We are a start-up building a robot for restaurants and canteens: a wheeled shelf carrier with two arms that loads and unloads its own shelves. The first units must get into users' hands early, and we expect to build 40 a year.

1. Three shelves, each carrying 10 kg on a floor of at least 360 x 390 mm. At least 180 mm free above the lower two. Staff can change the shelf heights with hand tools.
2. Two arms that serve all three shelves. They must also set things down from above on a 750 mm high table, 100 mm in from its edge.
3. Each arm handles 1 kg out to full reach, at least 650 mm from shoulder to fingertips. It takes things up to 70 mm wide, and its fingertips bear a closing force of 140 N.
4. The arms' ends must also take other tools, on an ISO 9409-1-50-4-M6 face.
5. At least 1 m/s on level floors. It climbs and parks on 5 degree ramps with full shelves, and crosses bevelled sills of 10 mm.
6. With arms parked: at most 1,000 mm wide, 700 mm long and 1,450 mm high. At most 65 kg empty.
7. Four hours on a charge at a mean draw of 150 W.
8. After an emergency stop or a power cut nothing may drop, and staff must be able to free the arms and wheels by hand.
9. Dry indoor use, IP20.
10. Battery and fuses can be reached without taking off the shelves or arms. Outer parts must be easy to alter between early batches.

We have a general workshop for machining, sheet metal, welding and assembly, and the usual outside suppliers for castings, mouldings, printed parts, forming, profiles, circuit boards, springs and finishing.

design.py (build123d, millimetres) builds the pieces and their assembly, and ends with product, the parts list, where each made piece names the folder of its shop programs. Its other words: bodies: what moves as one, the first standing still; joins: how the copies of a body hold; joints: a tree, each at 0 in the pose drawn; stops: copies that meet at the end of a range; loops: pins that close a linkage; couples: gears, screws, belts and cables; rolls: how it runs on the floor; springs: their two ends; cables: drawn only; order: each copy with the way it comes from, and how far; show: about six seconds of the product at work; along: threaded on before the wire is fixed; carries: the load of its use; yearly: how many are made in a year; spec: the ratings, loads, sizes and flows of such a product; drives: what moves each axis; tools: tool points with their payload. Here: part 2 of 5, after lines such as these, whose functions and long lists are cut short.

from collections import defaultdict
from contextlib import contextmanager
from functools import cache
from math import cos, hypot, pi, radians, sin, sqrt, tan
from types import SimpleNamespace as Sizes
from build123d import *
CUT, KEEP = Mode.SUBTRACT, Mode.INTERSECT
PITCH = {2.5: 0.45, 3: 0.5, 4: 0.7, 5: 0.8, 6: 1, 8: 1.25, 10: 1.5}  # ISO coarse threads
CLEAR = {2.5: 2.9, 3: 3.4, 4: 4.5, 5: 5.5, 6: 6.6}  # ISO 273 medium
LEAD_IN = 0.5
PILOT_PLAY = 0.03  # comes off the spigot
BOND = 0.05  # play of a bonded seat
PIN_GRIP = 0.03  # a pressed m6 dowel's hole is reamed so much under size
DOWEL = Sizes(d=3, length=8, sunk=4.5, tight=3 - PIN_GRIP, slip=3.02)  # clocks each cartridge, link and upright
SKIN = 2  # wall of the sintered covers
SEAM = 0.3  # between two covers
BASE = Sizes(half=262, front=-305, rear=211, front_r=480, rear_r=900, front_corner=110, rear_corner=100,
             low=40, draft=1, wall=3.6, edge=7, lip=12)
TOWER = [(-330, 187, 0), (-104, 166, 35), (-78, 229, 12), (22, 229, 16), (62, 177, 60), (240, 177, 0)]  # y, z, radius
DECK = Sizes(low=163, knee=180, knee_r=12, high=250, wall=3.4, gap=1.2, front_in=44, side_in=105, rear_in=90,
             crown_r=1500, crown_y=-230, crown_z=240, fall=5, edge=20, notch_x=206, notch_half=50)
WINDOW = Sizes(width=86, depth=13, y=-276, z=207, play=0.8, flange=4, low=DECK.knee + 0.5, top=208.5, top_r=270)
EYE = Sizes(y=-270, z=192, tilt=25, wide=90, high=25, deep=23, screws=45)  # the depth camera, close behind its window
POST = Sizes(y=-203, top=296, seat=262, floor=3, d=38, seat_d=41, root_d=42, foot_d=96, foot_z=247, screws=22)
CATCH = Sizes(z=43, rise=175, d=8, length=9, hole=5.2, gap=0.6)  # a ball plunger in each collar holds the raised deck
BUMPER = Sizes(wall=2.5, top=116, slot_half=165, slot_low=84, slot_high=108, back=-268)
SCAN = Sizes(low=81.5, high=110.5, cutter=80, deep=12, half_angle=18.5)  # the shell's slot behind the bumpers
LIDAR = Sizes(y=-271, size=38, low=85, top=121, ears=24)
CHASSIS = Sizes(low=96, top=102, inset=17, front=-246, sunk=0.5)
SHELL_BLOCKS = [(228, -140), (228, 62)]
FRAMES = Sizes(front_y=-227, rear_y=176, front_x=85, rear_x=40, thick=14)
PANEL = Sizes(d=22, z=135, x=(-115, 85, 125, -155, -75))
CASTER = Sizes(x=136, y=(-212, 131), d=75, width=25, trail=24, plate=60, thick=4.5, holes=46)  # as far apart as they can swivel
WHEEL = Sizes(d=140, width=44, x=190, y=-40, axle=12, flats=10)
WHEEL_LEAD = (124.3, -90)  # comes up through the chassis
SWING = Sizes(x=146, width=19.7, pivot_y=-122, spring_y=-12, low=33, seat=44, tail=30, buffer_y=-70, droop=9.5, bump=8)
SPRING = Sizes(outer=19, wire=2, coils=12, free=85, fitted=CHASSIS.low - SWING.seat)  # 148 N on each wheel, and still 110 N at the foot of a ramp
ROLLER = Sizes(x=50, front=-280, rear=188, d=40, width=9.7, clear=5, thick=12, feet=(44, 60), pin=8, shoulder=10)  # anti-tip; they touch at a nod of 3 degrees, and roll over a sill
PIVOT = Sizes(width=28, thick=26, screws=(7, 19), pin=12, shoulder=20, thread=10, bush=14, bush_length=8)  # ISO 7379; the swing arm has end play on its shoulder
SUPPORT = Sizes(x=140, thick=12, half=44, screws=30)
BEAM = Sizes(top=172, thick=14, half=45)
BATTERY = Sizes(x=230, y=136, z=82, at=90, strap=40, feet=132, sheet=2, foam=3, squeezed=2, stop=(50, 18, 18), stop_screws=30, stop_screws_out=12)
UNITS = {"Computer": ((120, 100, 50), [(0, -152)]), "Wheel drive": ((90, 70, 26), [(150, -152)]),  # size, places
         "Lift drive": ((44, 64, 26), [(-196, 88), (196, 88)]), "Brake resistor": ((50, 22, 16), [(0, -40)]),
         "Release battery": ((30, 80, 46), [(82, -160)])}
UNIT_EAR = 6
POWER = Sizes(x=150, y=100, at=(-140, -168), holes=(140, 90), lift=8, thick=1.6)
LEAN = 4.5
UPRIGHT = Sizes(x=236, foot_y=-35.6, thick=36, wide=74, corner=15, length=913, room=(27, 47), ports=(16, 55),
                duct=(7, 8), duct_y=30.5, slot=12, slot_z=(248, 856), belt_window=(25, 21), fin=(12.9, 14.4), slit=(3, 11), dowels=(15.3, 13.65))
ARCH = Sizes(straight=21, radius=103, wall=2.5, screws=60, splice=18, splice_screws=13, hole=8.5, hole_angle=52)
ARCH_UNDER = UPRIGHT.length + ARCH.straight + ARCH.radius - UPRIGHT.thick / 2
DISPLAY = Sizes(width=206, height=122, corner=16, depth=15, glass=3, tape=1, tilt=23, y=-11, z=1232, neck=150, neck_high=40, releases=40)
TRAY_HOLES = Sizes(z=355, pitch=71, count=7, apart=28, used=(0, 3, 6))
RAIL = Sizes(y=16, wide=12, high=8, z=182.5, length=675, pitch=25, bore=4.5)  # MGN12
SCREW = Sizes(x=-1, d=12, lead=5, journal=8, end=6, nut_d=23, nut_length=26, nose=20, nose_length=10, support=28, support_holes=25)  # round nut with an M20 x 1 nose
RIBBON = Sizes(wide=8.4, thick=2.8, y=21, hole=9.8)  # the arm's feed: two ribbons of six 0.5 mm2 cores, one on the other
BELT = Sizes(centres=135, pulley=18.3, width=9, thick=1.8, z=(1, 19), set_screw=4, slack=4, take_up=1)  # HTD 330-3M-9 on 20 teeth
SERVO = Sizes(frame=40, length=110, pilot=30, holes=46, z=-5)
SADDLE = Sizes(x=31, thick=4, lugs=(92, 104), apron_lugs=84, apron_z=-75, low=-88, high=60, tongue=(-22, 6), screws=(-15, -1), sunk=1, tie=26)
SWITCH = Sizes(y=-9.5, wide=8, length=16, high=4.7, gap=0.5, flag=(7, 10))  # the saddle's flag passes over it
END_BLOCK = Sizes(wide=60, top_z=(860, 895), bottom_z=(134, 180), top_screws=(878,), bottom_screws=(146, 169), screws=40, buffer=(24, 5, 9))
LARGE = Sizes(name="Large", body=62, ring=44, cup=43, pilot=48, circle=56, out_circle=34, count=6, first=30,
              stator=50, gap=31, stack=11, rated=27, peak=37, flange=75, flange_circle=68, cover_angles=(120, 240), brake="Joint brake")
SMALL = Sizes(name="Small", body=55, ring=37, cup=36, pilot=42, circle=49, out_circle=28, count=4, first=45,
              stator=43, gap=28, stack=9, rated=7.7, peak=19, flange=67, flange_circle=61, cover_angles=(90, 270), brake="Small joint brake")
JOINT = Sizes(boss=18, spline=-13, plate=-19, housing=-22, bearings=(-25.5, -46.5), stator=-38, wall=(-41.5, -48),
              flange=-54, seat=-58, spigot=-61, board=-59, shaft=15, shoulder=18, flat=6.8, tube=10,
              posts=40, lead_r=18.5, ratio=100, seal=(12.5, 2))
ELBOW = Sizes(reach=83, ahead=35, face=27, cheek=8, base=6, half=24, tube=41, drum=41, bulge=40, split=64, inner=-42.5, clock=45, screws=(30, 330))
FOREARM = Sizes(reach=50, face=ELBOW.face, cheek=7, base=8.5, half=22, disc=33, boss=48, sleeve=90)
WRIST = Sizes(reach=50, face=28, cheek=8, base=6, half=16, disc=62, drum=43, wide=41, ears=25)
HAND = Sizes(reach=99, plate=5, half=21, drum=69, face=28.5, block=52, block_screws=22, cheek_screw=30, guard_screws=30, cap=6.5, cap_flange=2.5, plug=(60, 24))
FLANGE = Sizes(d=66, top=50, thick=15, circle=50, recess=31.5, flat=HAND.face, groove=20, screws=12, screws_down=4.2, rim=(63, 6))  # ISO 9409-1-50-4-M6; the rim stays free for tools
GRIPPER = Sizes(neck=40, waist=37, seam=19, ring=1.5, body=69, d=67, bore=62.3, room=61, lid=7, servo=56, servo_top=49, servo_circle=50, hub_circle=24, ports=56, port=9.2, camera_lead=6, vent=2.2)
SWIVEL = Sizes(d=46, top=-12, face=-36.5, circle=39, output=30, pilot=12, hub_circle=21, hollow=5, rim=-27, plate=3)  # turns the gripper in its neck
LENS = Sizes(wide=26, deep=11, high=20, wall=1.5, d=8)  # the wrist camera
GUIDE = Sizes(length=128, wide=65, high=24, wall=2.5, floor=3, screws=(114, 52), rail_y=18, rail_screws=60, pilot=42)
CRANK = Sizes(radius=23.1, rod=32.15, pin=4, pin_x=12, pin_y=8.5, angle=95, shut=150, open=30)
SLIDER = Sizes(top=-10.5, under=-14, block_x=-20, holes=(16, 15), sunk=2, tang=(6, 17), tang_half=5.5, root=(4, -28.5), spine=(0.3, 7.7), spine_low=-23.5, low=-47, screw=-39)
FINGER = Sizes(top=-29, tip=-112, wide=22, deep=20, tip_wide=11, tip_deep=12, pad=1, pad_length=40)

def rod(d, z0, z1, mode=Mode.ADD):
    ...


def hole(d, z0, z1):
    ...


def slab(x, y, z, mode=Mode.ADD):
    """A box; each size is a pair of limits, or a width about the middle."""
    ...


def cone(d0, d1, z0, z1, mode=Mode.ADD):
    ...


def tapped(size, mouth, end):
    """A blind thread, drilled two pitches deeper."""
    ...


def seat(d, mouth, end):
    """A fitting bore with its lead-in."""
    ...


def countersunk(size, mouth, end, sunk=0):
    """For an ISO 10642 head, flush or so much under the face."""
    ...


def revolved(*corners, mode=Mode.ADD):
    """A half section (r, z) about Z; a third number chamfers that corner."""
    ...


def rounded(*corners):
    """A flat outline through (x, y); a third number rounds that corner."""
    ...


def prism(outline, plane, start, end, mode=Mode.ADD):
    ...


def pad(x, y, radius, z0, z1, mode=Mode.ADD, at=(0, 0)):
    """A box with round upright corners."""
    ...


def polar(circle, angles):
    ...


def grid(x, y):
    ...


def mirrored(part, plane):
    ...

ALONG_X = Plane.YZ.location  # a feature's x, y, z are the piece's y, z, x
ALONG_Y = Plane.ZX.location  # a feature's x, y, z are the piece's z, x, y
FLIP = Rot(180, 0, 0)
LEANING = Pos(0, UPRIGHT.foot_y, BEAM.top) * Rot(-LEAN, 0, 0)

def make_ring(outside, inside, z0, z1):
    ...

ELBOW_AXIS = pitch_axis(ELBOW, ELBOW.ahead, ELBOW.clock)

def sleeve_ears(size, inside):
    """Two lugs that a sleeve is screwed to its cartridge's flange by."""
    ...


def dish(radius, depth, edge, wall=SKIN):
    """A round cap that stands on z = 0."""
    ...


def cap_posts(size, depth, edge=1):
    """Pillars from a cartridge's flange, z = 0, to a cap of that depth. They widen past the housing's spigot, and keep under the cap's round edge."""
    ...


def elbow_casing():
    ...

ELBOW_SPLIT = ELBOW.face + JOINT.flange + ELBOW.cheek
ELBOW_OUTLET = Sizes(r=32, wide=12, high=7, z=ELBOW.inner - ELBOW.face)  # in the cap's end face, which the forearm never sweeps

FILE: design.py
@cache
def make_left_elbow_cap():
    with BuildPart() as part:
        add(elbow_casing())
        slab((ELBOW_SPLIT - SEAM, 60), 200, (0, 150), CUT)
        with Locations(ELBOW_AXIS * Pos(0, 0, JOINT.seat) * FLIP):
            cap_posts(LARGE, ELBOW.face + JOINT.seat - ELBOW.inner)
        with Locations(ELBOW_AXIS * Pos(0, -ELBOW_OUTLET.r, ELBOW_OUTLET.z)):
            slab(ELBOW_OUTLET.wide, ELBOW_OUTLET.high, 2 * SKIN, CUT)
    return part.part


def make_right_elbow_cap():
    return mirrored(make_left_elbow_cap(), Plane.XZ)


def make_forearm_sleeve():
    r, rear = FOREARM.sleeve / 2, JOINT.seat - FOREARM.base + 0.5
    with BuildPart() as part:
        revolved((r - 3.6, rear), (r - 2.2, rear), (r - 0.6, rear + 3), (r, rear + 8), (r, -1, 1.2), (r - SKIN, -1), (r - SKIN, rear + 7), (r - 3.6, rear + 2))
        sleeve_ears(SMALL, FOREARM.sleeve - 2 * SKIN)
    return part.part


def make_wrist_shell():
    r, inner = FOREARM.sleeve / 2, -WRIST.wide + 8
    with BuildPart() as part:
        revolved((0, 0.5), (r, 0.5, 1.2), (r, 28), (r - 2.5, WRIST.reach), (0, WRIST.reach))
        with Locations(ALONG_X * Pos(0, WRIST.reach)):
            rod(2 * WRIST.drum, inner, WRIST.face - 0.5)
            hole(2 * (WRIST.drum - SKIN), -50, 50)
            hole(2 * WRIST.drum - 0.8, WRIST.face - 0.5, 50)
            hole(2 * WRIST.drum - 0.8, inner, -50)
        hole(FOREARM.sleeve - 2 * SKIN - 0.4, 0, 29)
        slab((-22, 20), 60, (WRIST.reach, 100), CUT)  # shows the wires
        slab((inner, inner + 3), (-50, 50), (WRIST.reach - 14, WRIST.reach + 2), CUT)  # cable outlets
        with Locations(*polar(2 * WRIST.ears, (90, 270))):
            slab((-4, r - WRIST.ears - 1), 9, (WRIST.base, WRIST.base + 3))
            hole(CLEAR[3], WRIST.base, WRIST.base + 3)
    return part.part


def make_wrist_cap():
    """Stands on the J6 flange's rear face."""
    depth = WRIST.face + JOINT.seat + WRIST.wide
    with BuildPart() as part:
        dish(WRIST.drum - 1, depth, 3)
        slab(100, 100, (0, depth - 8 + SEAM), CUT)
        cap_posts(SMALL, depth)
        with Locations((8, 0)):
            for y in ((-50, -36), (36, 50)):  # cable outlets
                slab(14, y, (0, depth - SKIN), CUT)
    return part.part


def make_wrist_cheek():
    """On the outer side plate, in its coordinates."""
    depth = WRIST.wide - WRIST.face
    with BuildPart() as part:
        dish(WRIST.drum - 1, depth, 3)
        prism(rounded((33, -24), (46, -24, 3), (46, 24, 3), (33, 24)), Plane.XY, 0, depth - 3)
        slab((20, 50), 2 * HAND.half + 0.6, (0, HAND.plate), CUT)
        rod(JOINT.boss - 0.4, HAND.plate - 2, depth - 1)
        hole(JOINT.boss - 4, HAND.plate - 2, depth - SKIN)
        with Locations((HAND.cheek_screw, 0)):
            rod(10, HAND.plate, depth - 1)
            hole(CLEAR[3], HAND.plate, depth)
            hole(6.2, depth - 2, depth)
    return part.part


# ---- Gripper
def make_tool_flange():
    """ISO 9409-1-50-4-M6 on z = 0, facing down; the groove on +x keys the bracket, and ends above the rim."""
    (rim, high), half = FLANGE.rim, FLANGE.groove / 2
    with BuildPart() as part:
        revolved((0, FLANGE.thick - 3), (FLANGE.recess / 2, FLANGE.thick - 3), (FLANGE.recess / 2, 0, LEAD_IN), (rim / 2, 0, LEAD_IN), (rim / 2, high),
                 (FLANGE.d / 2, high), (FLANGE.d / 2, FLANGE.thick, 1.5), (0, FLANGE.thick))
        prism(rounded((-half, high, 2), (half, high, 2), (half, FLANGE.thick + 1), (-half, FLANGE.thick + 1)), Plane.YZ, FLANGE.flat, 40, CUT)
        with Locations(*polar(FLANGE.circle, (45, 135, 225, 315))):
            tapped(6, 0, 9.5)
        with Locations((-FLANGE.circle / 2, 0)):
            hole(6, 0, 6)
        with Locations(*(ALONG_X * Pos(0, FLANGE.thick - FLANGE.screws_down) * at for at in grid(FLANGE.screws, 0))):
            tapped(4, FLANGE.flat, FLANGE.flat - 10)
    return part.part


NECK_SCREWS = [Rot(0, 0, angle) * ALONG_X * Pos(0, 8 - GRIPPER.neck) for angle in (0, 120, 240)]


def make_gripper_neck():
    r, bore, spigot = FLANGE.d / 2, GRIPPER.bore / 2, (FLANGE.recess - PILOT_PLAY) / 2
    with BuildPart() as part:
        revolved((10, 3), (spigot, 3, LEAD_IN), (spigot, 0), (r, 0, LEAD_IN), (r, -GRIPPER.seam), (r - 0.3, -GRIPPER.seam - 0.3), (r - 0.3, -GRIPPER.waist, 0.3),
                 (bore, -GRIPPER.waist, 0.3), (bore, -4), (10, -4))
        with Locations(*polar(FLANGE.circle, (45, 135, 225, 315))):
            hole(CLEAR[6], -4, 0)
        with BuildSketch():  # a blind slot: the dowel clocks it, has play toward the pilot, and is shut in
            with Locations((-FLANGE.circle / 2, 0)):
                SlotOverall(7, 6.03)
        extrude(amount=-3, mode=CUT)
        with Locations(*NECK_SCREWS):
            hole(CLEAR[3], bore - 1, r)
        with Locations(*(Rot(0, 0, row + k) * ALONG_X * Pos(0, SWIVEL.rim + 2.5) for row in (-60, 60) for k in (-10, 0, 10))):
            hole(GRIPPER.vent, bore - 1, r)
    return part.part


SWIVEL_SCREWS, LID_SCREWS = polar(SWIVEL.circle, (45, 135, 225, 315)), polar(SWIVEL.hub_circle, (60, 180, 300))
BODY_SCREWS = [Rot(0, 0, angle) * ALONG_X * Pos(0, GRIPPER.body - GRIPPER.lid / 2) for angle in (90, 210, 330)]


def make_swivel_mount():
    """In the tool flange's coordinates; it closes the neck, and its edge is the neck's waist."""
    spigot, under = (GRIPPER.bore - BOND) / 2, SWIVEL.face - SWIVEL.plate
    with BuildPart() as part:
        revolved((SWIVEL.output / 2 + 0.5, under), (spigot + 0.8, under, 0.3), (spigot + 0.8, -GRIPPER.waist), (spigot, -GRIPPER.waist), (spigot, SWIVEL.rim, LEAD_IN),
                 (spigot - 4.5, SWIVEL.rim), (spigot - 4.5, SWIVEL.face + 1.5), (SWIVEL.d / 2 + 0.05, SWIVEL.face + 1.5, 0.3), (SWIVEL.d / 2 + 0.05, SWIVEL.face), (SWIVEL.output / 2 + 0.5, SWIVEL.face))
        with Locations(*SWIVEL_SCREWS):
            countersunk(3, under, SWIVEL.face)
        with Locations(*NECK_SCREWS):
            hole(3, spigot - 5.5, spigot)
    return part.part


def make_swivel_servo():
    with BuildPart() as part:
        rod(SWIVEL.d, SWIVEL.face, SWIVEL.top)
        hole(SWIVEL.output + 0.2, SWIVEL.face, SWIVEL.face + 6)
        hole(SWIVEL.hollow, SWIVEL.face, SWIVEL.top)
        with Locations(*SWIVEL_SCREWS):
            hole(3, SWIVEL.face, SWIVEL.face + 6)
    return part.part


def make_swivel_servo_output():
    with BuildPart() as part:
        rod(SWIVEL.output, -GRIPPER.neck, SWIVEL.face + 5.9)
        rod(SWIVEL.pilot - PILOT_PLAY, -GRIPPER.neck - 2, -GRIPPER.neck)
        hole(SWIVEL.hollow, -GRIPPER.neck - 2, SWIVEL.face + 6)
        with Locations(*LID_SCREWS):
            hole(3, -GRIPPER.neck, 6 - GRIPPER.neck)
    return part.part


def make_trim_ring():
    """The lid of the gripper's body, in its coordinates: it hangs on the swivel's output, and only its bright rim shows."""
    top, spigot, low = GRIPPER.body + GRIPPER.ring, (GRIPPER.room - BOND) / 2, GRIPPER.body - GRIPPER.lid
    with BuildPart() as part:
        revolved((SWIVEL.pilot / 2, top, 0.3), (GRIPPER.d / 2 + 0.5, top, 0.3), (GRIPPER.d / 2 + 0.5, GRIPPER.body), (spigot, GRIPPER.body), (spigot, low, LEAD_IN),
                 (spigot - 4.5, low), (spigot - 4.5, top - SWIVEL.plate), (SWIVEL.pilot / 2, top - SWIVEL.plate))
        with Locations(*LID_SCREWS):
            countersunk(3, top - SWIVEL.plate, top)
        with Locations(*BODY_SCREWS):
            hole(3, spigot - 5.5, spigot)
    return part.part


def make_gripper_body():
    r, room, bore, top = GRIPPER.d / 2, GRIPPER.room / 2, GRIPPER.servo / 2 + 0.1, GRIPPER.body
    pilot = (GUIDE.pilot - PILOT_PLAY) / 2
    side = lambda angle, z: Rot(0, 0, angle) * ALONG_X * Pos(0, z)
    with BuildPart() as part:
        revolved((18, -2), (pilot, -2, LEAD_IN), (pilot, 0), (r, 0, LEAD_IN), (r, top, 0.3), (room, top, LEAD_IN), (room, 4), (bore, 4, 0.3), (bore, 3), (18, 3))
        with Locations(*polar(GRIPPER.servo_circle, (45, 135, 225, 315))):
            hole(CLEAR[3], 0, 3)
        with Locations(*BODY_SCREWS):
            hole(CLEAR[3], room - 1, r)
        with Locations(side(0, GRIPPER.ports), side(180, GRIPPER.ports)):
            hole(GRIPPER.port, room - 1, r)
        with Locations(side(-90, GRIPPER.camera_lead), side(90, GRIPPER.camera_lead), side(-120, GRIPPER.ports - 6)):
            hole(3.4, room - 1, r)
        with Locations(side(-95, top / 2), side(-77, top / 2)):
            hole(GRIPPER.vent, room - 1, r)
    return part.part


def make_gripper_servo():
    with BuildPart() as part:
        rod(GRIPPER.servo, 3, GRIPPER.servo_top)
        hole(35.2, 3, 13)
        with Locations(*polar(GRIPPER.servo_circle, (45, 135, 225, 315))):
            hole(3, 3, 10)
    return part.part


def make_gripper_servo_output():
    with BuildPart() as part:
        rod(35, 2, 12.9)
        with Locations(*polar(GRIPPER.hub_circle, (60, 180, 300))):
            hole(3, 2, 10.5)
    return part.part


def make_jaw_guide():
    inner_x, inner_y = GUIDE.length / 2 - GUIDE.wall, GUIDE.wide / 2 - GUIDE.wall
    post_x, post_y = GUIDE.screws[0] / 2 - 4, GUIDE.screws[1] / 2 - 4
    quarter = [(inner_x, post_y, 3.5), (post_x, post_y, 3), (post_x, inner_y, 3.5)]
    half = quarter + [(-x, y, r) for x, y, r in quarter[::-1]]
    with BuildPart() as part:
        pad(GUIDE.length, GUIDE.wide, 4, -GUIDE.high, -2)
        rod(GUIDE.wide, -2, 0)
        prism(rounded(*half, *((-x, -y, r) for x, y, r in half)), Plane.XY, -GUIDE.high, -3.8, CUT)
        hole(58, -3.8, -3)
        hole(GUIDE.pilot, -3, 0)
        with Locations(*polar(GRIPPER.servo_circle, (45, 135, 225, 315))):
            countersunk(3, -3, 0)
        with Locations(*grid(*GUIDE.screws)):
            tapped(3, -GUIDE.high, 8.5 - GUIDE.high)
        with Locations(*(ALONG_Y * Pos(-7, x) for x in (-7, 0, 7))):
            hole(GRIPPER.vent, -GUIDE.wide / 2, -inner_y)
    return part.part


def make_guide_floor():
    with BuildPart() as part:
        pad(GUIDE.length - 2, GUIDE.wide - 2, 4, 0, GUIDE.floor)
        pad(2 * (40 + SLIDER.tang[1]) + 4, 2 * SLIDER.spine[1] + 1.6, 1.5, 0, GUIDE.floor, CUT)
        with Locations(*grid(*GUIDE.screws)):
            hole(CLEAR[3], 0, GUIDE.floor)
        with Locations(*grid(GUIDE.rail_screws, 2 * GUIDE.rail_y)):
            hole(3, 0, GUIDE.floor)
    return part.part


def make_crank():
    with BuildPart() as part:
        with BuildSketch() as outline:
            Circle(17)
            SlotCenterToCenter(2 * CRANK.radius, 9)
            fillet([v for v in outline.vertices() if abs(abs(v.X) - sqrt(17 ** 2 - 4.5 ** 2)) < 0.01], 4.2)
        prism(outline.sketch, Plane.XY, -7, -3.5)
        rod(34, -3.5, 2)
        with Locations(*polar(GRIPPER.hub_circle, (60, 180, 300))):
            countersunk(3, -7, 2)
        with Locations(*grid(2 * CRANK.radius, 0)):
            hole(CRANK.pin - PIN_GRIP, -7, -3.5)
    return part.part


def make_jaw_rod():
    with BuildPart() as part:
        with BuildSketch():
            with Locations((CRANK.rod / 2, 0)):
                SlotCenterToCenter(CRANK.rod, 8)
        extrude(amount=3)
        with Locations((0, 0), (CRANK.rod, 0)):
            hole(CRANK.pin + 0.04, 0, 3)
    return part.part


SLIDER_SCREWS = [Pos(SLIDER.block_x, GUIDE.rail_y) * at for at in grid(*SLIDER.holes)]


def make_jaw_slider():
    """x = 0 on the gripping face. A spine beside the rail block takes the finger's moment; the other jaw's spine passes over the tang."""
    (near, far), half, (inner, outer) = SLIDER.tang, SLIDER.tang_half, SLIDER.spine
    with BuildPart() as part:
        prism(rounded((far, inner), (far, 13, 3), (-3, 29.6, 6), (-33, 29.6, 2), (-33, inner)), Plane.XY, SLIDER.under, SLIDER.top)
        prism(rounded((far, inner), (far, 12.8, 4), (7, 12.8, 3), (1.5, outer, 3.2), (-33, outer), (-33, inner)), Plane.XY, SLIDER.spine_low, SLIDER.under)
        pad(far - near, 2 * half, 1, SLIDER.low, SLIDER.spine_low, at=((near + far) / 2, 0))
        root, root_low = SLIDER.root  # its neck is 13 x 7.4: 49 MPa at a grip of 140 N
        pad(far - root, outer + half, 1, root_low, SLIDER.spine_low, at=((root + far) / 2, (outer - half) / 2))
        slab((root, far), (-half, inner), (SLIDER.spine_low - 0.5, SLIDER.spine_low), CUT)
        with Locations(*SLIDER_SCREWS):
            hole(CLEAR[3], SLIDER.under, SLIDER.top)
            hole(6.05, SLIDER.top - SLIDER.sunk, SLIDER.top)
        with Locations((CRANK.pin_x, CRANK.pin_y)):
            hole(CRANK.pin - PIN_GRIP, SLIDER.top - 5, SLIDER.top)
        with Locations(ALONG_X * Pos(0, SLIDER.screw)):
            hole(4, near, far)
    return part.part


def make_finger():
    face, (near, far) = FINGER.pad, SLIDER.tang
    with BuildPart() as part:
        for z, wide, deep in ((FINGER.top, FINGER.wide, FINGER.deep), (SLIDER.low, FINGER.wide - 1, FINGER.deep - 1),
                              (FINGER.tip + 7, FINGER.tip_wide + 1, FINGER.tip_deep), (FINGER.tip, FINGER.tip_wide - 3, FINGER.tip_deep - 2)):
            with BuildSketch(Plane.XY.offset(z)):
                add(rounded((face, -deep / 2, 0.6), (face + wide, -deep / 2, 2.5), (face + wide, deep / 2, 2.5), (face, deep / 2, 0.6)))
        loft(ruled=True)
        slab((near - 0.15, far), 2 * SLIDER.tang_half + 0.3, (SLIDER.low, FINGER.top), CUT)
        inset = rounded((-54, 5, 1), (-54, 15, 1), (-98, 9.5, 1), (-98, 5, 1))
        for y in ((4, 12), (-12, -4)):
            prism(inset, Plane.ZX, *y, CUT)
        with Locations(ALONG_X * Pos(0, SLIDER.screw)):
            hole(CLEAR[4], far, 30)
            hole(8, far + 3, 30)
    return part.part


def make_finger_pad():
    with BuildPart() as part:
        pad(FINGER.pad_length, 8.5, 2, 0, FINGER.pad)
    return part.part


def barbed_stem():
    """Half section of what snaps into a port of the gripper's body."""
    r = GRIPPER.port / 2
    return (r - 0.3, -6.1), (r + 0.7, -3.6), (r, -3.6), (r, 0)


def make_grommet():
    with BuildPart() as part:
        revolved((3.4, -6.1), *barbed_stem(), (6, 0), (5.5, 6), (3.4, 6))
    return part.part


def make_tool_lead():
    """A capped socket on a short lead, for a camera or another tool."""
    with BuildPart() as part:
        with BuildLine(Plane.XZ) as run:
            FilletPolyline((0, 0), (0, 18), (7, 30), radius=10)
        with BuildSketch():
            Circle(3.4)
        sweep(path=run.line)
        revolved((0, -6.1), *barbed_stem(), (5.5, 0), (5.5, 3), (0, 3))
    return part.part


def camera_hoop(z0, z1):
    prism(rounded((-60, -GUIDE.high), (60, -GUIDE.high), (60, 16, 8), (-60, 16, 8)), Plane.XZ, z0, z1)
    prism(rounded((-50, 3, 2), (50, 3, 2), (50, 9, 2), (-50, 9, 2)), Plane.XZ, z0, z1, CUT)
    hole(GRIPPER.d + 0.6, -1, 20)


GUIDE_SIDE = GUIDE.wide / 2 + 0.1
LENS_Y = -GUIDE_SIDE - LENS.wall - LENS.deep / 2


def camera_pocket(wide):
    """Open below; the lead leaves upward."""
    slab(wide, (LENS_Y - LENS.deep / 2 - 0.4, -GUIDE_SIDE - LENS.wall + 0.05), (-GUIDE.high, LENS.high - GUIDE.high), CUT)
    with Locations((0, LENS_Y)):
        hole(5, -5, 5)


def make_camera_bar():
    """Bonded to the front of the left jaw guide; the camera lies in it, behind a grille, and looks down along the fingers."""
    front = GUIDE_SIDE + 16
    with BuildPart() as part:
        camera_hoop(GUIDE_SIDE, front)
        camera_pocket(112)
        prism(rounded((-45, -19, 3), (45, -19, 3), (45, -3, 3), (-45, -3, 3)), Plane.XZ, front - 1.2, front, CUT)
        with Locations(*(Pos(x, -front, -11) for x in range(-40, 41, 5))):
            slab(2, 8, 8, CUT)
    return part.part


def make_camera_pod():
    """The same camera behind the right jaw guide"""
    with BuildPart() as part:
        pad(LENS.wide + 5, LENS.deep + 2 * LENS.wall + 0.4, 1.5, -GUIDE.high, -2, at=(0, LENS_Y - 0.2))
        camera_pocket(LENS.wide + 0.8)
    return part.part


def make_rear_hoop():
    with BuildPart() as part:
        camera_hoop(-GUIDE.wide / 2 - 0.1 - 8, -GUIDE.wide / 2 - 0.1)
    return part.part


def make_wrist_camera():
    """The point between the fingertips lies 25 degrees off its axis."""
    with BuildPart() as part:
        with Locations((0, LENS_Y)):
            slab(LENS.wide, LENS.deep, (-GUIDE.high, LENS.high - GUIDE.high))
            rod(LENS.d, -GUIDE.high - 2, -GUIDE.high)
    return part.part


# ---- Base shell and deck
def plan(side=0, front=None, rear=None):
    """The base's outline, drawn in by so much at the sides, front and rear."""
    front, rear = (side if v is None else v for v in (front, rear))
    half, ends = BASE.half - side, []
    for way, tip, radius, corner, inset in ((-1, BASE.front, BASE.front_r, BASE.front_corner, front), (1, BASE.rear, BASE.rear_r, BASE.rear_corner, rear)):
        tip, radius, corner = tip - way * inset, radius - inset, corner - min(side, inset) * 0.7 - min(side, inset, 20) * 0.3
        middle = Vector(0, tip - way * radius)
        centre = Vector(half - corner, middle.Y + way * sqrt((radius - corner) ** 2 - (half - corner) ** 2))
        out = (centre - middle).normalized()
        ends.append((Vector(0, tip), centre + out * corner, centre + (out + Vector(1, 0)).normalized() * corner, centre + Vector(corner, 0)))
    with BuildSketch() as outline:
        with BuildLine():
            other = lambda p: Vector(-p.X, p.Y)
            for tip, start, middle, end in ends:
                ThreePointArc(other(start), tip, start)
                ThreePointArc(start, middle, end)
                ThreePointArc(other(start), other(middle), other(end))
            Line(ends[0][3], ends[1][3])
            Line(other(ends[0][3]), other(ends[1][3]))
        make_face()
    return outline.sketch


def drawn_in(z):
    return (z - BASE.low) * tan(radians(BASE.draft))


def base_wall(inset, z0, z1):
    with BuildPart() as part:
        extrude(Pos(0, 0, z0) * plan(inset + drawn_in(z0)), amount=z1 - z0, dir=(0, 0, 1), taper=BASE.draft)
    return part.part


def tower_side(inset):
    with BuildSketch() as outline:
        add(rounded((TOWER[0][0], 0), *TOWER, (TOWER[-1][0], 0)))
        if inset:
            offset(amount=-inset, kind=Kind.INTERSECTION)
    return outline.sketch


@cache
def shell_body(wall, skirt=0):
    with BuildPart() as part:
        add(base_wall(wall, BASE.low - skirt, 240))
        prism(tower_side(wall), Plane.YZ, -300, 300, KEEP)
        top = [face for face in part.faces() if face.bounding_box().min.Z > 100]
        rim = [edge for face in top for edge in face.edges() if sum(edge in other.edges() for other in top) == 1]
        fillet(rim, BASE.edge - wall)
    return part.part


def upright_outline(play=0):
    with BuildSketch() as outline:
        RectangleRounded(UPRIGHT.thick + 2 * play, UPRIGHT.wide + 2 * play, UPRIGHT.corner + play)
    return outline.sketch


@cache
def shell_opening():
    """Takes the deck and both uprights."""
    y = UPRIGHT.foot_y + (TOWER[2][1] - 3 - BEAM.top) * tan(radians(LEAN))
    with BuildSketch() as outline:
        add(plan(BASE.lip + 2))
        with Locations((-UPRIGHT.x, y), (UPRIGHT.x, y)):
            RectangleRounded(UPRIGHT.thick + 1.2, UPRIGHT.wide + 4, UPRIGHT.corner)
    return outline.sketch


def panel_place(x):
    """On the outside of the shell's rear wall, z pointing out."""
    radius = BASE.rear_r - drawn_in(PANEL.z)
    y = sqrt(radius ** 2 - x ** 2)
    return Plane((x, BASE.rear - BASE.rear_r + y, PANEL.z), z_dir=(x, y, radius * tan(radians(BASE.draft)))).location


def lidar_slot(grown):
    half, low, high = BUMPER.slot_half + grown, BUMPER.slot_low - grown, BUMPER.slot_high + grown
    return rounded((-half, low, 3 + grown), (half, low, 3 + grown), (half, high, 3 + grown), (-half, high, 3 + grown))


SCAN_ARC = CenterArc((0, BASE.front + BASE.front_r), BASE.front_r - SCAN.deep + SCAN.cutter / 2, -90 - SCAN.half_angle, 2 * SCAN.half_angle)


def make_base_shell():
    with BuildPart() as part:
        add(shell_body(0))
        add(shell_body(BASE.wall, 5), mode=CUT)
        prism(shell_opening(), Plane.XY, 150, 240, CUT)
        with BuildSketch() as scan:
            SlotArc(SCAN_ARC, SCAN.cutter)
        prism(scan.sketch, Plane.XY, SCAN.low, SCAN.high, CUT)
        with Locations(*map(panel_place, PANEL.x)):
            hole(PANEL.d + 0.3, -8, 3)
    return part.part


@cache
def make_left_bumper():
    with BuildPart() as part:
        add(base_wall(-BUMPER.wall, BASE.low, BUMPER.top))
        add(base_wall(-0.1, BASE.low, BUMPER.top), mode=CUT)
        prism(rounded((-330, BASE.low), (-168, BASE.low), (-205, BUMPER.top - 4, 22), (-330, BUMPER.top + 1)), Plane.YZ, 0, 300, KEEP)
        with BuildPart():  # the slot's lining
            prism(lidar_slot(SKIN), Plane.XZ, -BUMPER.back - SKIN, 320)
            add(base_wall(-1, BASE.low, BUMPER.top), mode=KEEP)
        prism(lidar_slot(0), Plane.XZ, -BUMPER.back, 320, CUT)
        slab(LIDAR.size + 2, (LIDAR.y - LIDAR.size / 2 - 1, -240), (BUMPER.slot_low, 130), CUT)
        slab((-300, 0.05), 800, 400, CUT)
    return part.part


def make_right_bumper():
    return mirrored(make_left_bumper(), Plane.YZ)


def make_shell_block():
    """Bonded to the shell's side wall, screwed to the chassis from below."""
    reach = BASE.half - BASE.wall - SHELL_BLOCKS[0][0] - 0.1
    with BuildPart() as part:
        prism(rounded((-8, 0), (reach - drawn_in(CHASSIS.top), 0), (reach - drawn_in(CHASSIS.top + 36), 36), (reach - 6, 36), (8, 15), (-8, 15)), Plane.XZ, -12, 12)
        hole(3.4, 0, 13)
    return part.part


@cache
def deck_body(wall):
    inset = BASE.lip + 2 + DECK.gap
    with BuildPart() as part:
        knee = inset + 0.9 + wall
        slopes = ((knee, DECK.side_in), (knee - 0.16 * wall, DECK.front_in), (knee, DECK.rear_in))
        sections = [Pos(0, 0, DECK.knee + share * (DECK.high - DECK.knee) - 0.52 * wall) * plan(*(start + share * v for start, v in slopes)) for share in (0, 0.33, 0.67, 1)]
        loft(sections)
        loft([Pos(0, 0, DECK.low - 20) * plan(knee - 1.9, knee - 1.9 + 0.25 * wall), sections[0]])
        with Locations(Pos(0, DECK.crown_y, DECK.crown_z) * Rot(-DECK.fall, 0, 0) * Pos(0, 0, -DECK.crown_r) * Rot(0, 90, 0) * Rot(90, 0, 0)):
            rod(2 * (DECK.crown_r - wall), -700, 700, KEEP)
        fillet(part.faces().filter_by(GeomType.CYLINDER).sort_by(SortBy.AREA)[-1].edges(), DECK.edge - wall)
        fillet([edge for edge in part.edges() if edge.bounding_box().size.Z < 0.1 and DECK.low < edge.center().Z < DECK.knee + 1], DECK.knee_r - wall)
        slab(700, 800, (0, DECK.low - (5 if wall else 0)), CUT)
    return part.part


def window_outline(play):
    with BuildSketch() as outline:
        with Locations((0, WINDOW.y)):
            RectangleRounded(WINDOW.width + play, WINDOW.depth + play, 4)
    return outline.sketch


def deck_notches():
    with BuildSketch() as outline:
        with Locations(*(Pos(x * (DECK.notch_x + 40), UPRIGHT.foot_y) for x in (-1, 1))):
            RectangleRounded(80, 2 * DECK.notch_half, 8)
    return outline.sketch


@cache
def deck_skin():
    with BuildPart() as part:
        add(deck_body(0))
        add(deck_body(DECK.wall), mode=CUT)
    return part.part


DECK_SCREWS = [Pos(x, FRAMES.rear_y) for x in (-FRAMES.rear_x, FRAMES.rear_x)]
CATCH_PLACE = Pos(-UPRIGHT.thick / 2 - CATCH.gap, 0, CATCH.z) * ALONG_X  # in an upright's coordinates


def make_deck():
    """With its two screws out from above, it is lifted by the collars until their catches click, and lays open battery, fuses, boards and belts."""
    with BuildPart() as part:
        add(deck_skin())
        prism(deck_notches(), Plane.XY, DECK.low, DECK.high, CUT)
        prism(window_outline(0), Plane.XY, DECK.knee, DECK.high, CUT)
        with Locations(*DECK_SCREWS):
            hole(9, DECK.knee, DECK.high)
        with Locations((0, POST.y)):
            hole(12, DECK.knee, DECK.high)
    return part.part


def make_camera_window():
    """Dark to the eye and clear to infrared; its flange is bonded under the deck."""
    with BuildPart() as part:
        add(deck_body(DECK.wall + 0.1))
        prism(window_outline(2 * WINDOW.flange), Plane.XY, WINDOW.low, DECK.high, KEEP)
        with BuildPart():
            add(deck_body(0))
            prism(window_outline(-WINDOW.play), Plane.XY, WINDOW.low, DECK.high, KEEP)
        add(deck_body(DECK.wall + 1.6), mode=CUT)
        with Locations(Pos(0, WINDOW.y, WINDOW.top - WINDOW.top_r) * ALONG_Y):  # a land of 1 on the upper edges of pane and flange
            rod(2 * WINDOW.top_r, -WINDOW.depth, WINDOW.depth, KEEP)
    return part.part


@cache
def make_left_collar():
    edge = BASE.half - BASE.lip - 2 - DECK.gap
    with BuildPart() as part:
        prism(tower_side(2), Plane.YZ, 150, edge)
        prism(rounded((150, 190), (198, 205, 30), (212, 232), (edge, 232), (edge, 170), (150, 170)), Plane.XZ, -58, 100, KEEP)
        add(Pos(0, 0, 0.1) * deck_body(0), mode=CUT)
        prism(upright_outline(0.6), Plane(LEANING * Pos(UPRIGHT.x, 0)), -20, 80, CUT)
        slab((edge - 6, 300), 400, (150, DECK.knee + 6), CUT)
        slab((216, 242), (13, 60), (204, 217), CUT)  # a grip for two fingers
        with Locations(LEANING * Pos(UPRIGHT.x, 0) * CATCH_PLACE):
            hole(CATCH.d - 0.08, -CATCH.length, 0)
        add(part.solids().sort_by(SortBy.VOLUME)[-1], mode=Mode.REPLACE)
    return part.part


def make_right_collar():
    return mirrored(make_left_collar(), Plane.YZ)


def make_deck_catch():
    """Its ball is pressed back by the upright."""
    with BuildPart() as part:
        revolved((0, -CATCH.length), (CATCH.d / 2, -CATCH.length, 0.5), (CATCH.d / 2, 0), (2, 0), (0.6, CATCH.gap), (0, CATCH.gap))
    return part.part


POST_SCREWS = [Pos(0, POST.y) * at for at in grid(POST.screws, 0)]


def make_deck_post():
    """The foot of the upper lidar."""
    with BuildPart() as part:
        half = rounded((0, 225), (POST.foot_d / 2 + 4, 225), (POST.foot_d / 2, POST.foot_z - 2, 4), (POST.root_d / 2, POST.foot_z + 2, 4), (POST.seat_d / 2, POST.seat), (0, POST.seat))
        revolve(Pos(0, POST.y) * (Plane.XZ * half), Axis((0, POST.y, 0), (0, 0, 1)))
        with Locations((0, POST.y)):
            hole(POST.d - 2 * SKIN - 1, 220, POST.seat - POST.floor)
            hole(8, 220, POST.seat)
        with Locations(*POST_SCREWS):
            hole(CLEAR[3], 220, POST.seat)
        add(Pos(0, 0, 0.1) * deck_body(0), mode=CUT)
    return part.part


def make_deck_lidar():
    """It scans all round, over the deck and under the lowest tray."""
    with BuildPart() as part:
        half = rounded((0, POST.seat), (POST.seat_d / 2, POST.seat), (POST.d / 2, POST.top, 4), (0, POST.top))
        revolve(Pos(0, POST.y) * (Plane.XZ * half), Axis((0, POST.y, 0), (0, 0, 1)))
        with Locations(*POST_SCREWS):
            hole(3, POST.seat, POST.seat + 6)
    return part.part


def frame_blank(y, x, lintel):
    """Bonded under the deck; its two legs stand on the chassis."""
    span = (y - FRAMES.thick / 2, y + FRAMES.thick / 2)
    slab(2 * x + 14, span, (lintel, DECK.high))
    add(Pos(0, 0, -0.1) * deck_body(DECK.wall), mode=KEEP)
    with Locations(*grid(2 * x, 0)):
        slab(14, span, (CHASSIS.top, lintel))


# It looks from 4 degrees under the level to 54 over it: at 0.8 m ahead it sees all of the robot's height.
VIEW = Plane((0, EYE.y, EYE.z), x_dir=(1, 0, 0), z_dir=(0, -cos(radians(EYE.tilt)), sin(radians(EYE.tilt)))).location
CAMERA_SCREWS = [VIEW * at for at in grid(EYE.screws, 0)]


def make_front_deck_frame():
    with BuildPart() as part:
        frame_blank(FRAMES.front_y, FRAMES.front_x, WINDOW.z - 10)
        slab(EYE.screws + 15, (FRAMES.front_y - FRAMES.thick / 2, FRAMES.front_y + FRAMES.thick / 2), (EYE.z - 32, WINDOW.z - 10))
        with Locations(VIEW):
            slab(EYE.screws + 15, EYE.high - 3, (-2 * EYE.deep, -EYE.deep))
            hole(12, -70, -EYE.deep)
        with Locations(*CAMERA_SCREWS):
            hole(CLEAR[3], -70, -EYE.deep)
            hole(7, -70, -EYE.deep - 10)
    return part.part


def make_rear_deck_frame():
    with BuildPart() as part:
        frame_blank(FRAMES.rear_y, FRAMES.rear_x, DECK.knee - 4)
        with Locations(*DECK_SCREWS):
            hole(CLEAR[4], CHASSIS.top, DECK.high)
            hole(8.5, CHASSIS.top + 10, DECK.high)
    return part.part


def make_depth_camera():
    with BuildPart() as part:
        with BuildSketch(Plane(VIEW)):
            SlotOverall(EYE.wide, EYE.high)
        extrude(amount=-EYE.deep)
        with Locations(*CAMERA_SCREWS):
            hole(3, -EYE.deep, 7 - EYE.deep)
    return part.part


LIDAR_SCREWS = [Pos(x, LIDAR.y + 8) for x in (-LIDAR.ears, LIDAR.ears)]
LIDAR_FEET = [Pos(x, -234) for x in (-16, 16)]

def make_lidar():
    """Hangs head down."""
    with BuildPart() as part:
        pad(LIDAR.size, LIDAR.size, 5, LIDAR.low, LIDAR.top, at=(0, LIDAR.y))
        pad(2 * LIDAR.ears + 8, 9, 4, LIDAR.top - 5, LIDAR.top, at=(0, LIDAR.y + 8))
        with Locations(*LIDAR_SCREWS):
            hole(3, LIDAR.top - 5, LIDAR.top)
    return part.part


def make_lidar_bracket():
    with BuildPart() as part:
        prism(rounded((-226, CHASSIS.top), (-226, LIDAR.top + 4, 3), (LIDAR.y, LIDAR.top + 4, 1), (LIDAR.y, LIDAR.top), (-242, LIDAR.top, 3), (-242, CHASSIS.top)), Plane.YZ, -30, 30)
        with Locations(*LIDAR_SCREWS):
            hole(CLEAR[3], LIDAR.top, LIDAR.top + 4)
        with Locations(*LIDAR_FEET):
            hole(3.4, CHASSIS.top, CHASSIS.top + 14)
    return part.part


def make_panel_part(head, high, behind):
    """Stop button, switch or socket for a 22 mm hole; z = 0 on the panel."""
    with BuildPart() as part:
        revolved((0, -behind), (9.5, -behind), (9.5, -12), (PANEL.d / 2, -12), (PANEL.d / 2, 0), (13.5, 0), (13.5, 3, 0.5), (9, 3), (9, high / 2 + 2),
                 (head / 2, high / 2 + 2), (head / 2, high + 2, 1), (0, high + 2))
    return part.part


# ---- Chassis and running gear
def unit_screws(name):
    size, spots = UNITS[name]
    return [[Pos(*spot) * at for at in grid(0, size[1] + 2 * UNIT_EAR)] for spot in spots]


def both(*spots):
    return [Pos(side * x, y) for x, y in spots for side in (-1, 1)]


CASTER_PLACES = both(*((CASTER.x, y) for y in CASTER.y))
SUPPORT_FEET = [(SUPPORT.x, UPRIGHT.foot_y + y) for y in (-SUPPORT.screws, SUPPORT.screws)]
PIVOT_FEET = [(SWING.x - x, SWING.pivot_y + y) for x, y in zip(PIVOT.screws, (8, -8))]
ROLLER_PLACES = [Pos(x, y) * Rot(0, 0, turn) for y, turn in ((ROLLER.front, 0), (ROLLER.rear, 180)) for x in (-ROLLER.x, ROLLER.x)]
ROLLER_FEET = [Pos(0, y) for y in ROLLER.feet]
POWER_HOLES = grid(*POWER.holes) + grid(0, POWER.holes[1])
POWER_POSTS = [Pos(*POWER.at) * at for at in POWER_HOLES]
BATTERY_STOPS = [Pos(0, BATTERY.at) * Rot(0, 0, turn) * Pos(0, BATTERY.y / 2 + 0.1) for turn in (0, 180)]
STOP_SCREWS = [Pos(0, BATTERY.stop_screws_out) * at for at in grid(BATTERY.stop_screws, 0)]
SERVO_X = UPRIGHT.x + SCREW.x - BELT.centres


def make_chassis_plate():
    low, top = 0, CHASSIS.top - CHASSIS.low
    with BuildPart() as part:
        with BuildSketch() as outline:
            add(plan(CHASSIS.inset))
            with Locations((0, CHASSIS.front - 50)):
                Rectangle(600, 100, mode=CUT)
            with Locations(*both((WHEEL.x + 36, WHEEL.y))):  # wheel wells
                RectangleRounded(WHEEL.width + 78, WHEEL.d + 6, 6, mode=CUT)
            with Locations(*both((SERVO_X, UPRIGHT.foot_y - 5.5))):
                RectangleRounded(SERVO.frame + 2 * BELT.slack + 4, SERVO.frame + 14, 6, mode=CUT)
        extrude(amount=top)
        holes = {5: [place * at for place in CASTER_PLACES for at in grid(CASTER.holes, CASTER.holes)],
                 4: [at for name in UNITS for unit in unit_screws(name) for at in unit] + both((BATTERY.feet, BATTERY.at))
                 + [place * at for place in BATTERY_STOPS for at in STOP_SCREWS] + DECK_SCREWS, 12: both(WHEEL_LEAD),
                 3: POWER_POSTS, 6: both((SWING.x + SWING.width / 2, SWING.spring_y)),
                 CLEAR[6]: both(*SUPPORT_FEET), CLEAR[4]: both(*SHELL_BLOCKS) + LIDAR_FEET}
        for d, spots in holes.items():
            with Locations(*spots):
                hole(d, low, top)
        with Locations(*both(*PIVOT_FEET), *(place * at for place in ROLLER_PLACES for at in ROLLER_FEET)):
            countersunk(5, top, low, CHASSIS.sunk)
    return part.part


def make_caster_plate():
    with BuildPart() as part:
        pad(CASTER.plate, CASTER.plate, 6, CHASSIS.low - CASTER.thick, CHASSIS.low)
        rod(36, CHASSIS.low - 9, CHASSIS.low - CASTER.thick)
        with Locations(*grid(CASTER.holes, CASTER.holes)):
            hole(CLEAR[5], CHASSIS.low - CASTER.thick, CHASSIS.low)
    return part.part


def make_caster_fork():
    top, axle, half = CHASSIS.low - 9.1, CASTER.d / 2, CASTER.width / 2
    with BuildPart() as part:
        prism(rounded((-18, top - 4), (20, top - 4), (CASTER.trail + 10, axle - 8, 7), (CASTER.trail - 10, axle - 8, 7)), Plane.YZ, -half - 3.2, half + 3.2)
        slab(CASTER.width + 0.4, 200, (0, top - 6), CUT)
        rod(46, top - 6, top)
        with Locations(ALONG_X * Pos(CASTER.trail, axle)):
            rod(8, -half - 5, half + 5)
    return part.part


def tyre(d, width, bore, dish_d):
    half = rounded((bore / 2, -width / 2), (dish_d / 2, -width / 2), (d / 2, -width / 2, width / 4), (d / 2, width / 2, width / 4), (bore / 2, width / 2))
    revolve(Plane.XZ * half, Axis.Z)


def make_caster_wheel():
    with BuildPart() as part:
        tyre(CASTER.d, CASTER.width, 8.1, 40)
    return part.part


def make_hub_wheel():
    with BuildPart() as part:
        tyre(WHEEL.d, WHEEL.width, 17.1, 100)
        hole(104, -16, 16)
    return part.part


def make_hub_stator():
    """z runs outward; the axle's flats key it to the swing arm."""
    shoulder = SWING.x + SWING.width - WHEEL.x
    with BuildPart() as part:
        rod(WHEEL.axle, shoulder - SWING.width - 10, shoulder)
        for y in ((-8, -WHEEL.flats / 2), (WHEEL.flats / 2, 8)):
            slab(20, y, (shoulder - SWING.width - 10, shoulder), CUT)
        rod(17, shoulder, WHEEL.width / 2 - 1)
        rod(103, -15.9, 15.9)
    return part.part


def make_swing_arm():
    """x along the robot, y up, z across. At full droop its tail lies flat on the chassis, at full bump its back on the buffer."""
    axle, half, droop, bump = WHEEL.d / 2, SWING.width / 2, radians(SWING.droop), radians(SWING.bump)
    tail_top, back_top = (CHASSIS.low - axle) / cos(droop), (CHASSIS.low - END_BLOCK.buffer[1] - axle) / cos(bump)
    tail = lambda y: (SWING.pivot_y + y, axle + tail_top + y * tan(droop))
    back = lambda y: (SWING.pivot_y + y, axle + back_top - y * tan(bump))
    ridge, heel, toe = (back_top - tail_top) / (tan(droop) + tan(bump)), WHEEL.y + 12, SWING.spring_y + SPRING.outer / 2 + 1
    with BuildPart() as part:
        prism(rounded(tail(-SWING.tail), tail(ridge), (*back(heel - SWING.pivot_y), 4), (heel, SWING.seat, 5.2), (toe, SWING.seat, 1), (toe, SWING.low, 3),
                      (WHEEL.y - 4, SWING.low, 10), (WHEEL.y - 24, axle - 13, 20), (SWING.pivot_y - 10, axle - 13, 10), (SWING.pivot_y - SWING.tail, axle + 12, 4)), Plane.XY, -half, half)
        with Locations((SWING.pivot_y, axle)):
            hole(PIVOT.bush, -half, half)  # H7
        pad(WHEEL.axle + 0.1, WHEEL.flats + 0.1, 2.6, -half, half, CUT, (WHEEL.y, axle))
        with Locations(ALONG_Y * Pos(0, SWING.spring_y)):
            hole(6, SWING.low, SWING.seat)
    return part.part


ROLLER_Z = ROLLER.clear + ROLLER.d / 2


def make_roller_leg():
    """x along the robot from the roller's axis, y up, z across."""
    (near, far), half = ROLLER.feet, ROLLER.thick / 2
    with BuildPart() as part:
        prism(rounded((near - 8, CHASSIS.low), (-14, ROLLER_Z - 9, 6), (10, ROLLER_Z - 9, 6), (far + 8, CHASSIS.low - 20, 10), (far + 8, CHASSIS.low)), Plane.XY, -half, half)
        with Locations((0, ROLLER_Z)):
            hole(6, -half, half)
        with Locations(*(ALONG_Y * Pos(0, y) for y in ROLLER.feet)):
            tapped(5, CHASSIS.low, CHASSIS.low - 12)
    return part.part


def make_roller():
    with BuildPart() as part:
        revolved((ROLLER.pin / 2 + 0.05, 0), (ROLLER.d / 2, 0, 1), (ROLLER.d / 2, ROLLER.width, 1), (ROLLER.pin / 2 + 0.05, ROLLER.width))
    return part.part


@cache
def make_left_pivot_block():
    face = SWING.x - 0.1
    with BuildPart() as part:
        slab((face - PIVOT.thick, face), (SWING.pivot_y - PIVOT.width / 2, SWING.pivot_y + PIVOT.width / 2), (WHEEL.d / 2 - 12, CHASSIS.low))
        with Locations(ALONG_X * Pos(SWING.pivot_y, WHEEL.d / 2)):
            tapped(PIVOT.thread, face, face - 18)
        with Locations(*PIVOT_FEET):
            tapped(5, CHASSIS.low, CHASSIS.low - 12)
    return part.part


def make_right_pivot_block():
    return mirrored(make_left_pivot_block(), Plane.YZ)


def make_suspension_spring():
    return make_ring(SPRING.outer, SPRING.outer - 2 * SPRING.wire, 0, SPRING.fitted)


def make_beam_support():
    with BuildPart() as part:
        slab(SUPPORT.thick, (UPRIGHT.foot_y - SUPPORT.half, UPRIGHT.foot_y + SUPPORT.half), (CHASSIS.top, BEAM.top))
        with Locations(LEANING):
            slab(50, 200, (-BEAM.thick, 30), CUT)
            with Locations(*grid(0, 2 * SUPPORT.screws)):
                tapped(6, -BEAM.thick, -BEAM.thick - 13)
        with Locations(*((0, y) for x, y in SUPPORT_FEET)):
            tapped(6, CHASSIS.top, CHASSIS.top + 14)
        with Locations(ALONG_X * Pos(UPRIGHT.foot_y, CHASSIS.top + 28)):  # cable way
            hole(34, -SUPPORT.thick, SUPPORT.thick)
    return part.part


SERVO_SCREWS = polar(SERVO.holes, (45, 225))
LEADS, LEAD_HOLE = (10, -21), 5.5  # where the limit switches' leads leave the upright
RIBBON_GRIPS = [Pos(SCREW.x, y) for y in (-RIBBON.y, RIBBON.y)]
UPRIGHT_DOWELS = [Pos(UPRIGHT.dowels[0], 0) * at for at in grid(0, 2 * UPRIGHT.dowels[1])]


def make_cross_beam():
    """Each servo slides in slots: toward its screw to take the belt off, away from it to tension it."""
    under, slide, middle = -BEAM.thick, BELT.slack + BELT.take_up, SERVO_X + (BELT.slack - BELT.take_up) / 2
    with BuildPart() as part:
        pad(2 * UPRIGHT.x + UPRIGHT.thick, 2 * BEAM.half, 10, under, 0)
        pad(140, 50, 12, under, 0, CUT)
        for x in (-middle, middle):
            pad(SERVO.frame + 4 + slide, SERVO.frame + 4, 5.5, under, SERVO.z, CUT, (x, 0))
            with BuildSketch() as slots:
                with Locations((x, 0)):
                    SlotCenterToCenter(slide, SERVO.pilot + 0.1)
                    with Locations(*(at.position for at in SERVO_SCREWS)):
                        SlotCenterToCenter(slide, CLEAR[4])
            prism(slots.sketch, Plane.XY, SERVO.z, 0, CUT)
        with Locations(Rot(0, 0, 0), Rot(0, 0, 180)):
            with Locations(*(Pos(SUPPORT.x, 0) * at for at in grid(0, 2 * SUPPORT.screws))):
                hole(CLEAR[6], under, 0)
            with Locations((UPRIGHT.x, 0)):
                with Locations(*grid(*UPRIGHT.ports)):
                    hole(CLEAR[5], under, 0)
                with Locations(*grid(0, 2 * UPRIGHT.duct_y)):
                    hole(7, under, 0)
                with Locations(LEADS):
                    hole(LEAD_HOLE, under, 0)
                with Locations(RIBBON_GRIPS[0]):
                    hole(RIBBON.hole, under, 0)
                with Locations(*UPRIGHT_DOWELS):
                    hole(DOWEL.tight, -DOWEL.sunk - 1, 0)
                with Locations((SCREW.x, 0)):
                    seat(SCREW.support, under, 0)
                    with Locations(*grid(SCREW.support_holes, SCREW.support_holes)):
                        tapped(3, under, under + 8)
    return part.part


def make_ribbon_grip():
    """Hangs under z = 0."""
    with BuildPart() as part:
        rod(RIBBON.hole + 0.8, -BEAM.thick, 0)
        slab(RIBBON.wide, RIBBON.thick, (-BEAM.thick, 0), CUT)
    return part.part


def make_unit(name):
    """A boxed electronic unit with two screw lugs."""
    (x, y, z), _ = UNITS[name]
    with BuildPart() as part:
        pad(x, y, 3, 0, z)
        pad(min(x - 8, 30), y + 4 * UNIT_EAR, 3, 0, 3)
        with Locations(*grid(0, y + 2 * UNIT_EAR)):
            hole(CLEAR[4], 0, 3)
        with Locations(*((k, 0) for k in range(-x // 2 + 10, x // 2 - 5, 10))):  # fins
            slab(5, y, (z - 5, z), CUT)
    return part.part


def make_battery():
    with BuildPart() as part:
        pad(BATTERY.x, BATTERY.y, 6, 0, BATTERY.z)
    return part.part


STRAP_HALF, STRAP_END, STRAP_HIGH = BATTERY.x / 2 + 2, BATTERY.feet + 8, BATTERY.z + BATTERY.squeezed


def make_battery_strap():
    x, top, t = STRAP_HALF, STRAP_HIGH, BATTERY.sheet
    with BuildPart() as part:
        half = [(STRAP_END, 0), (STRAP_END, t), (x + t, t, t), (x + t, top + t, 2 * t)]
        under = [(x, top, t), (x, 0, 2 * t)]
        other = lambda corners: [(-c[0], *c[1:]) for c in corners[::-1]]
        prism(rounded(*half, *other(half), *other(under), *under), Plane.XZ, -BATTERY.strap / 2, BATTERY.strap / 2)
        with Locations(*grid(2 * BATTERY.feet, 0)):
            hole(CLEAR[4], 0, t)
    return part.part


def make_battery_pad():
    with BuildPart() as part:
        pad(BATTERY.x - 10, BATTERY.strap - 2, 3, 0, BATTERY.foam)
    return part.part


def make_battery_stop():
    """An angle against the battery's face at y = 0."""
    (wide, foot, high), t = BATTERY.stop, BATTERY.sheet
    with BuildPart() as part:
        prism(rounded((0, high), (0, 0, 2 * t), (foot, 0), (foot, t), (t, t, t), (t, high)), Plane.YZ, -wide / 2, wide / 2)
        with Locations(*STOP_SCREWS):
            hole(CLEAR[4], 0, t)
    return part.part


def make_power_board():
    with BuildPart() as part:
        slab(POWER.x, POWER.y, (0, POWER.thick))
        with Locations(*POWER_HOLES):
            hole(3.2, 0, POWER.thick)
    return part.part


# ---- Uprights, arch and display
RAIL_HOLES = [RAIL.z + RAIL.pitch * (k + 0.5) for k in range(RAIL.length // RAIL.pitch)]
RAIL_SCREWS = RAIL_HOLES[1::3]
END_BLOCKS = (END_BLOCK.bottom_z, END_BLOCK.top_z)
END_EDGES = ((END_BLOCK.bottom_z[1], -1), (END_BLOCK.top_z[0], 1))  # the face toward the carriage, and the way into the block
SWITCH_LEADS = [edge + inward * 12 for edge, inward in END_EDGES]
SWITCH_SEAT = SADDLE.x - SWITCH.gap - SWITCH.high


def upright_section():
    """The extruded profile: the screw's room, a cable chamber on each side of it behind slit walls, two wire ducts and four screw ports."""
    (deep, wide), (inner, outer) = UPRIGHT.room, UPRIGHT.fin
    with BuildSketch() as section:
        add(upright_outline())
        RectangleRounded(deep, 2 * inner, 1, mode=CUT)
        with Locations(*grid(0, wide / 2 + outer)):
            RectangleRounded(deep, wide / 2 - outer, 1, mode=CUT)
        with Locations((sum(UPRIGHT.slit) / 2, 0)):
            Rectangle(UPRIGHT.slit[1] - UPRIGHT.slit[0], wide - 2, mode=CUT)
        with Locations(*grid(0, 2 * UPRIGHT.duct_y)):
            RectangleRounded(*UPRIGHT.duct, 3, mode=CUT)
        with Locations(*grid(*UPRIGHT.ports)):
            Circle((5 - PITCH[5]) / 2, mode=CUT)
    return section.sketch


def make_upright():
    face, room = UPRIGHT.thick / 2, UPRIGHT.room[0] / 2
    drilled = 3.75 - room  # the tray holes' drill notches the chambers' walls
    with BuildPart() as part:
        prism(upright_section(), Plane.XY, 0, UPRIGHT.length)
        with BuildSketch(Plane.YZ.offset(room)):
            with Locations((0, sum(UPRIGHT.slot_z) / 2)):
                SlotOverall(UPRIGHT.slot_z[1] - UPRIGHT.slot_z[0], UPRIGHT.slot, rotation=90)
        extrude(amount=face - room, mode=CUT)
        wide, high = UPRIGHT.belt_window
        prism(rounded((-wide / 2, -1), (wide / 2, -1), (wide / 2, high, 5.5), (-wide / 2, high, 5.5)), Plane.YZ, -face, -room, CUT)
        with Locations(*grid(*UPRIGHT.ports)):
            hole(5, 0, 14)
            hole(5, UPRIGHT.length - 14, UPRIGHT.length)
        with Locations(*UPRIGHT_DOWELS):
            hole(DOWEL.d + 0.05, 0, DOWEL.sunk)
        with Locations(ALONG_X):
            with Locations(*(Pos(y, z) for z in RAIL_SCREWS for y in (-RAIL.y, RAIL.y))):
                hole(3, room - 1, face)
            with Locations(*(Pos(0, sum(z) / 2) * at for z in END_BLOCKS for at in grid(END_BLOCK.screws, 0))):
                hole(4, room, face)
            with Locations(*(Pos(0, TRAY_HOLES.z + k * TRAY_HOLES.pitch) * at for k in range(TRAY_HOLES.count) for at in grid(TRAY_HOLES.apart, 0))):
                hole(4, -face, 1 - room)
                hole(4 - PITCH[4], -face, drilled)
                cone(4 - PITCH[4], 0, drilled, drilled + 0.6, CUT)
            with Locations((0, CATCH.z + CATCH.rise)):  # the deck's catch
                hole(CATCH.hole, -face, -room)
            with Locations(*((SWITCH.y, z) for z in SWITCH_LEADS)):
                hole(4.2, room, face)
    return part.part


SPLICE_SCREWS = [ALONG_X * Pos(y, ARCH.splice / 2) for y in (-ARCH.splice_screws, ARCH.splice_screws)]


def make_arch_splice():
    """Screwed on the upright's top; it carries the ball screw's floating bearing, and the arch slips over it."""
    side = UPRIGHT.thick / 2 - ARCH.wall - 0.1
    with BuildPart() as part:
        pad(2 * side, UPRIGHT.wide - 2 * ARCH.wall - 0.8, UPRIGHT.corner - ARCH.wall, 0, ARCH.splice)
        with Locations(*grid(*UPRIGHT.ports)):
            hole(CLEAR[5], 0, ARCH.splice)
        with Locations(*grid(0, 2 * UPRIGHT.duct_y - 1)):
            hole(6.5, 0, ARCH.splice)
        with Locations(*RIBBON_GRIPS):
            hole(RIBBON.hole, 0, ARCH.splice)
        with Locations((SCREW.x, 0)):
            seat(16, 0, 9)
        with Locations(*SPLICE_SCREWS):
            tapped(4, -side, 11 - side)
    return part.part


def make_arch():
    top = ARCH.straight + ARCH.radius
    with BuildPart() as part:
        with BuildLine(Plane.XZ) as run:
            FilletPolyline((-UPRIGHT.x, 0), (-UPRIGHT.x, top), (UPRIGHT.x, top), (UPRIGHT.x, 0), radius=ARCH.radius)
        with BuildSketch():
            with Locations((-UPRIGHT.x, 0)):
                add(upright_outline())
                add(upright_outline(-ARCH.wall), mode=CUT)
        sweep(path=run.line)
        with Locations(*(Rot(0, 0, turn) * Pos(UPRIGHT.x, 0) * at for turn in (0, 180) for at in SPLICE_SCREWS)):
            hole(CLEAR[4], -UPRIGHT.thick / 2, ARCH.wall - UPRIGHT.thick / 2)
        with Locations(*grid(2 * ARCH.screws, 0)):
            hole(CLEAR[4], top - 20, top + 20)
        hole(16, top - 20, top + 20)
        for turn in (0, 180):  # under each bend
            with Locations(Rot(0, 0, turn) * Pos(UPRIGHT.x - ARCH.radius, 0, ARCH.straight) * Rot(0, 90 - ARCH.hole_angle, 0)):
                hole(ARCH.hole, ARCH.radius - UPRIGHT.thick / 2 - 1, ARCH.radius - UPRIGHT.thick / 2 + ARCH.wall + 1)
    return part.part


def make_arch_cover():
    """Hangs under the arch, z = 0, with the speakers in it."""
    with BuildPart() as part:
        pad(262, 44, 8, -4, 0)
        with BuildSketch(Plane.XY.offset(-1)):
            RectangleRounded(222, 56, 14)
        extrude(amount=-11, taper=20)
        pad(200, 40, 8, -12 + SKIN, 0, CUT)
        with Locations(*grid(2 * ARCH.screws, 0)):
            rod(12, -11, 0)
            hole(CLEAR[4], -12, 0)
            hole(8.6, -12, -3)
        with Locations(*(Pos(side * 30 + x, 0) for side in (-1, 1) for x in range(-10, 11, 5))):
            slab(2, 22, (-12, -9), CUT)
    return part.part


ARCH_TOP = LEANING * Pos(0, 0, ARCH_UNDER + UPRIGHT.thick)
SCREEN = ARCH_TOP.inverse() * Pos(0, DISPLAY.y, DISPLAY.z) * Rot(90 - DISPLAY.tilt, 0, 0)
STOP_PLACE = Pos(0, 22, DISPLAY.neck_high / 2 + 1) * Rot(-90, 0, 0)
RELEASE_PLACES = [Pos(x, 0) * STOP_PLACE for x in (-DISPLAY.releases, DISPLAY.releases)]
MARKER_PLACE = Pos(-20, 2, DISPLAY.neck_high)
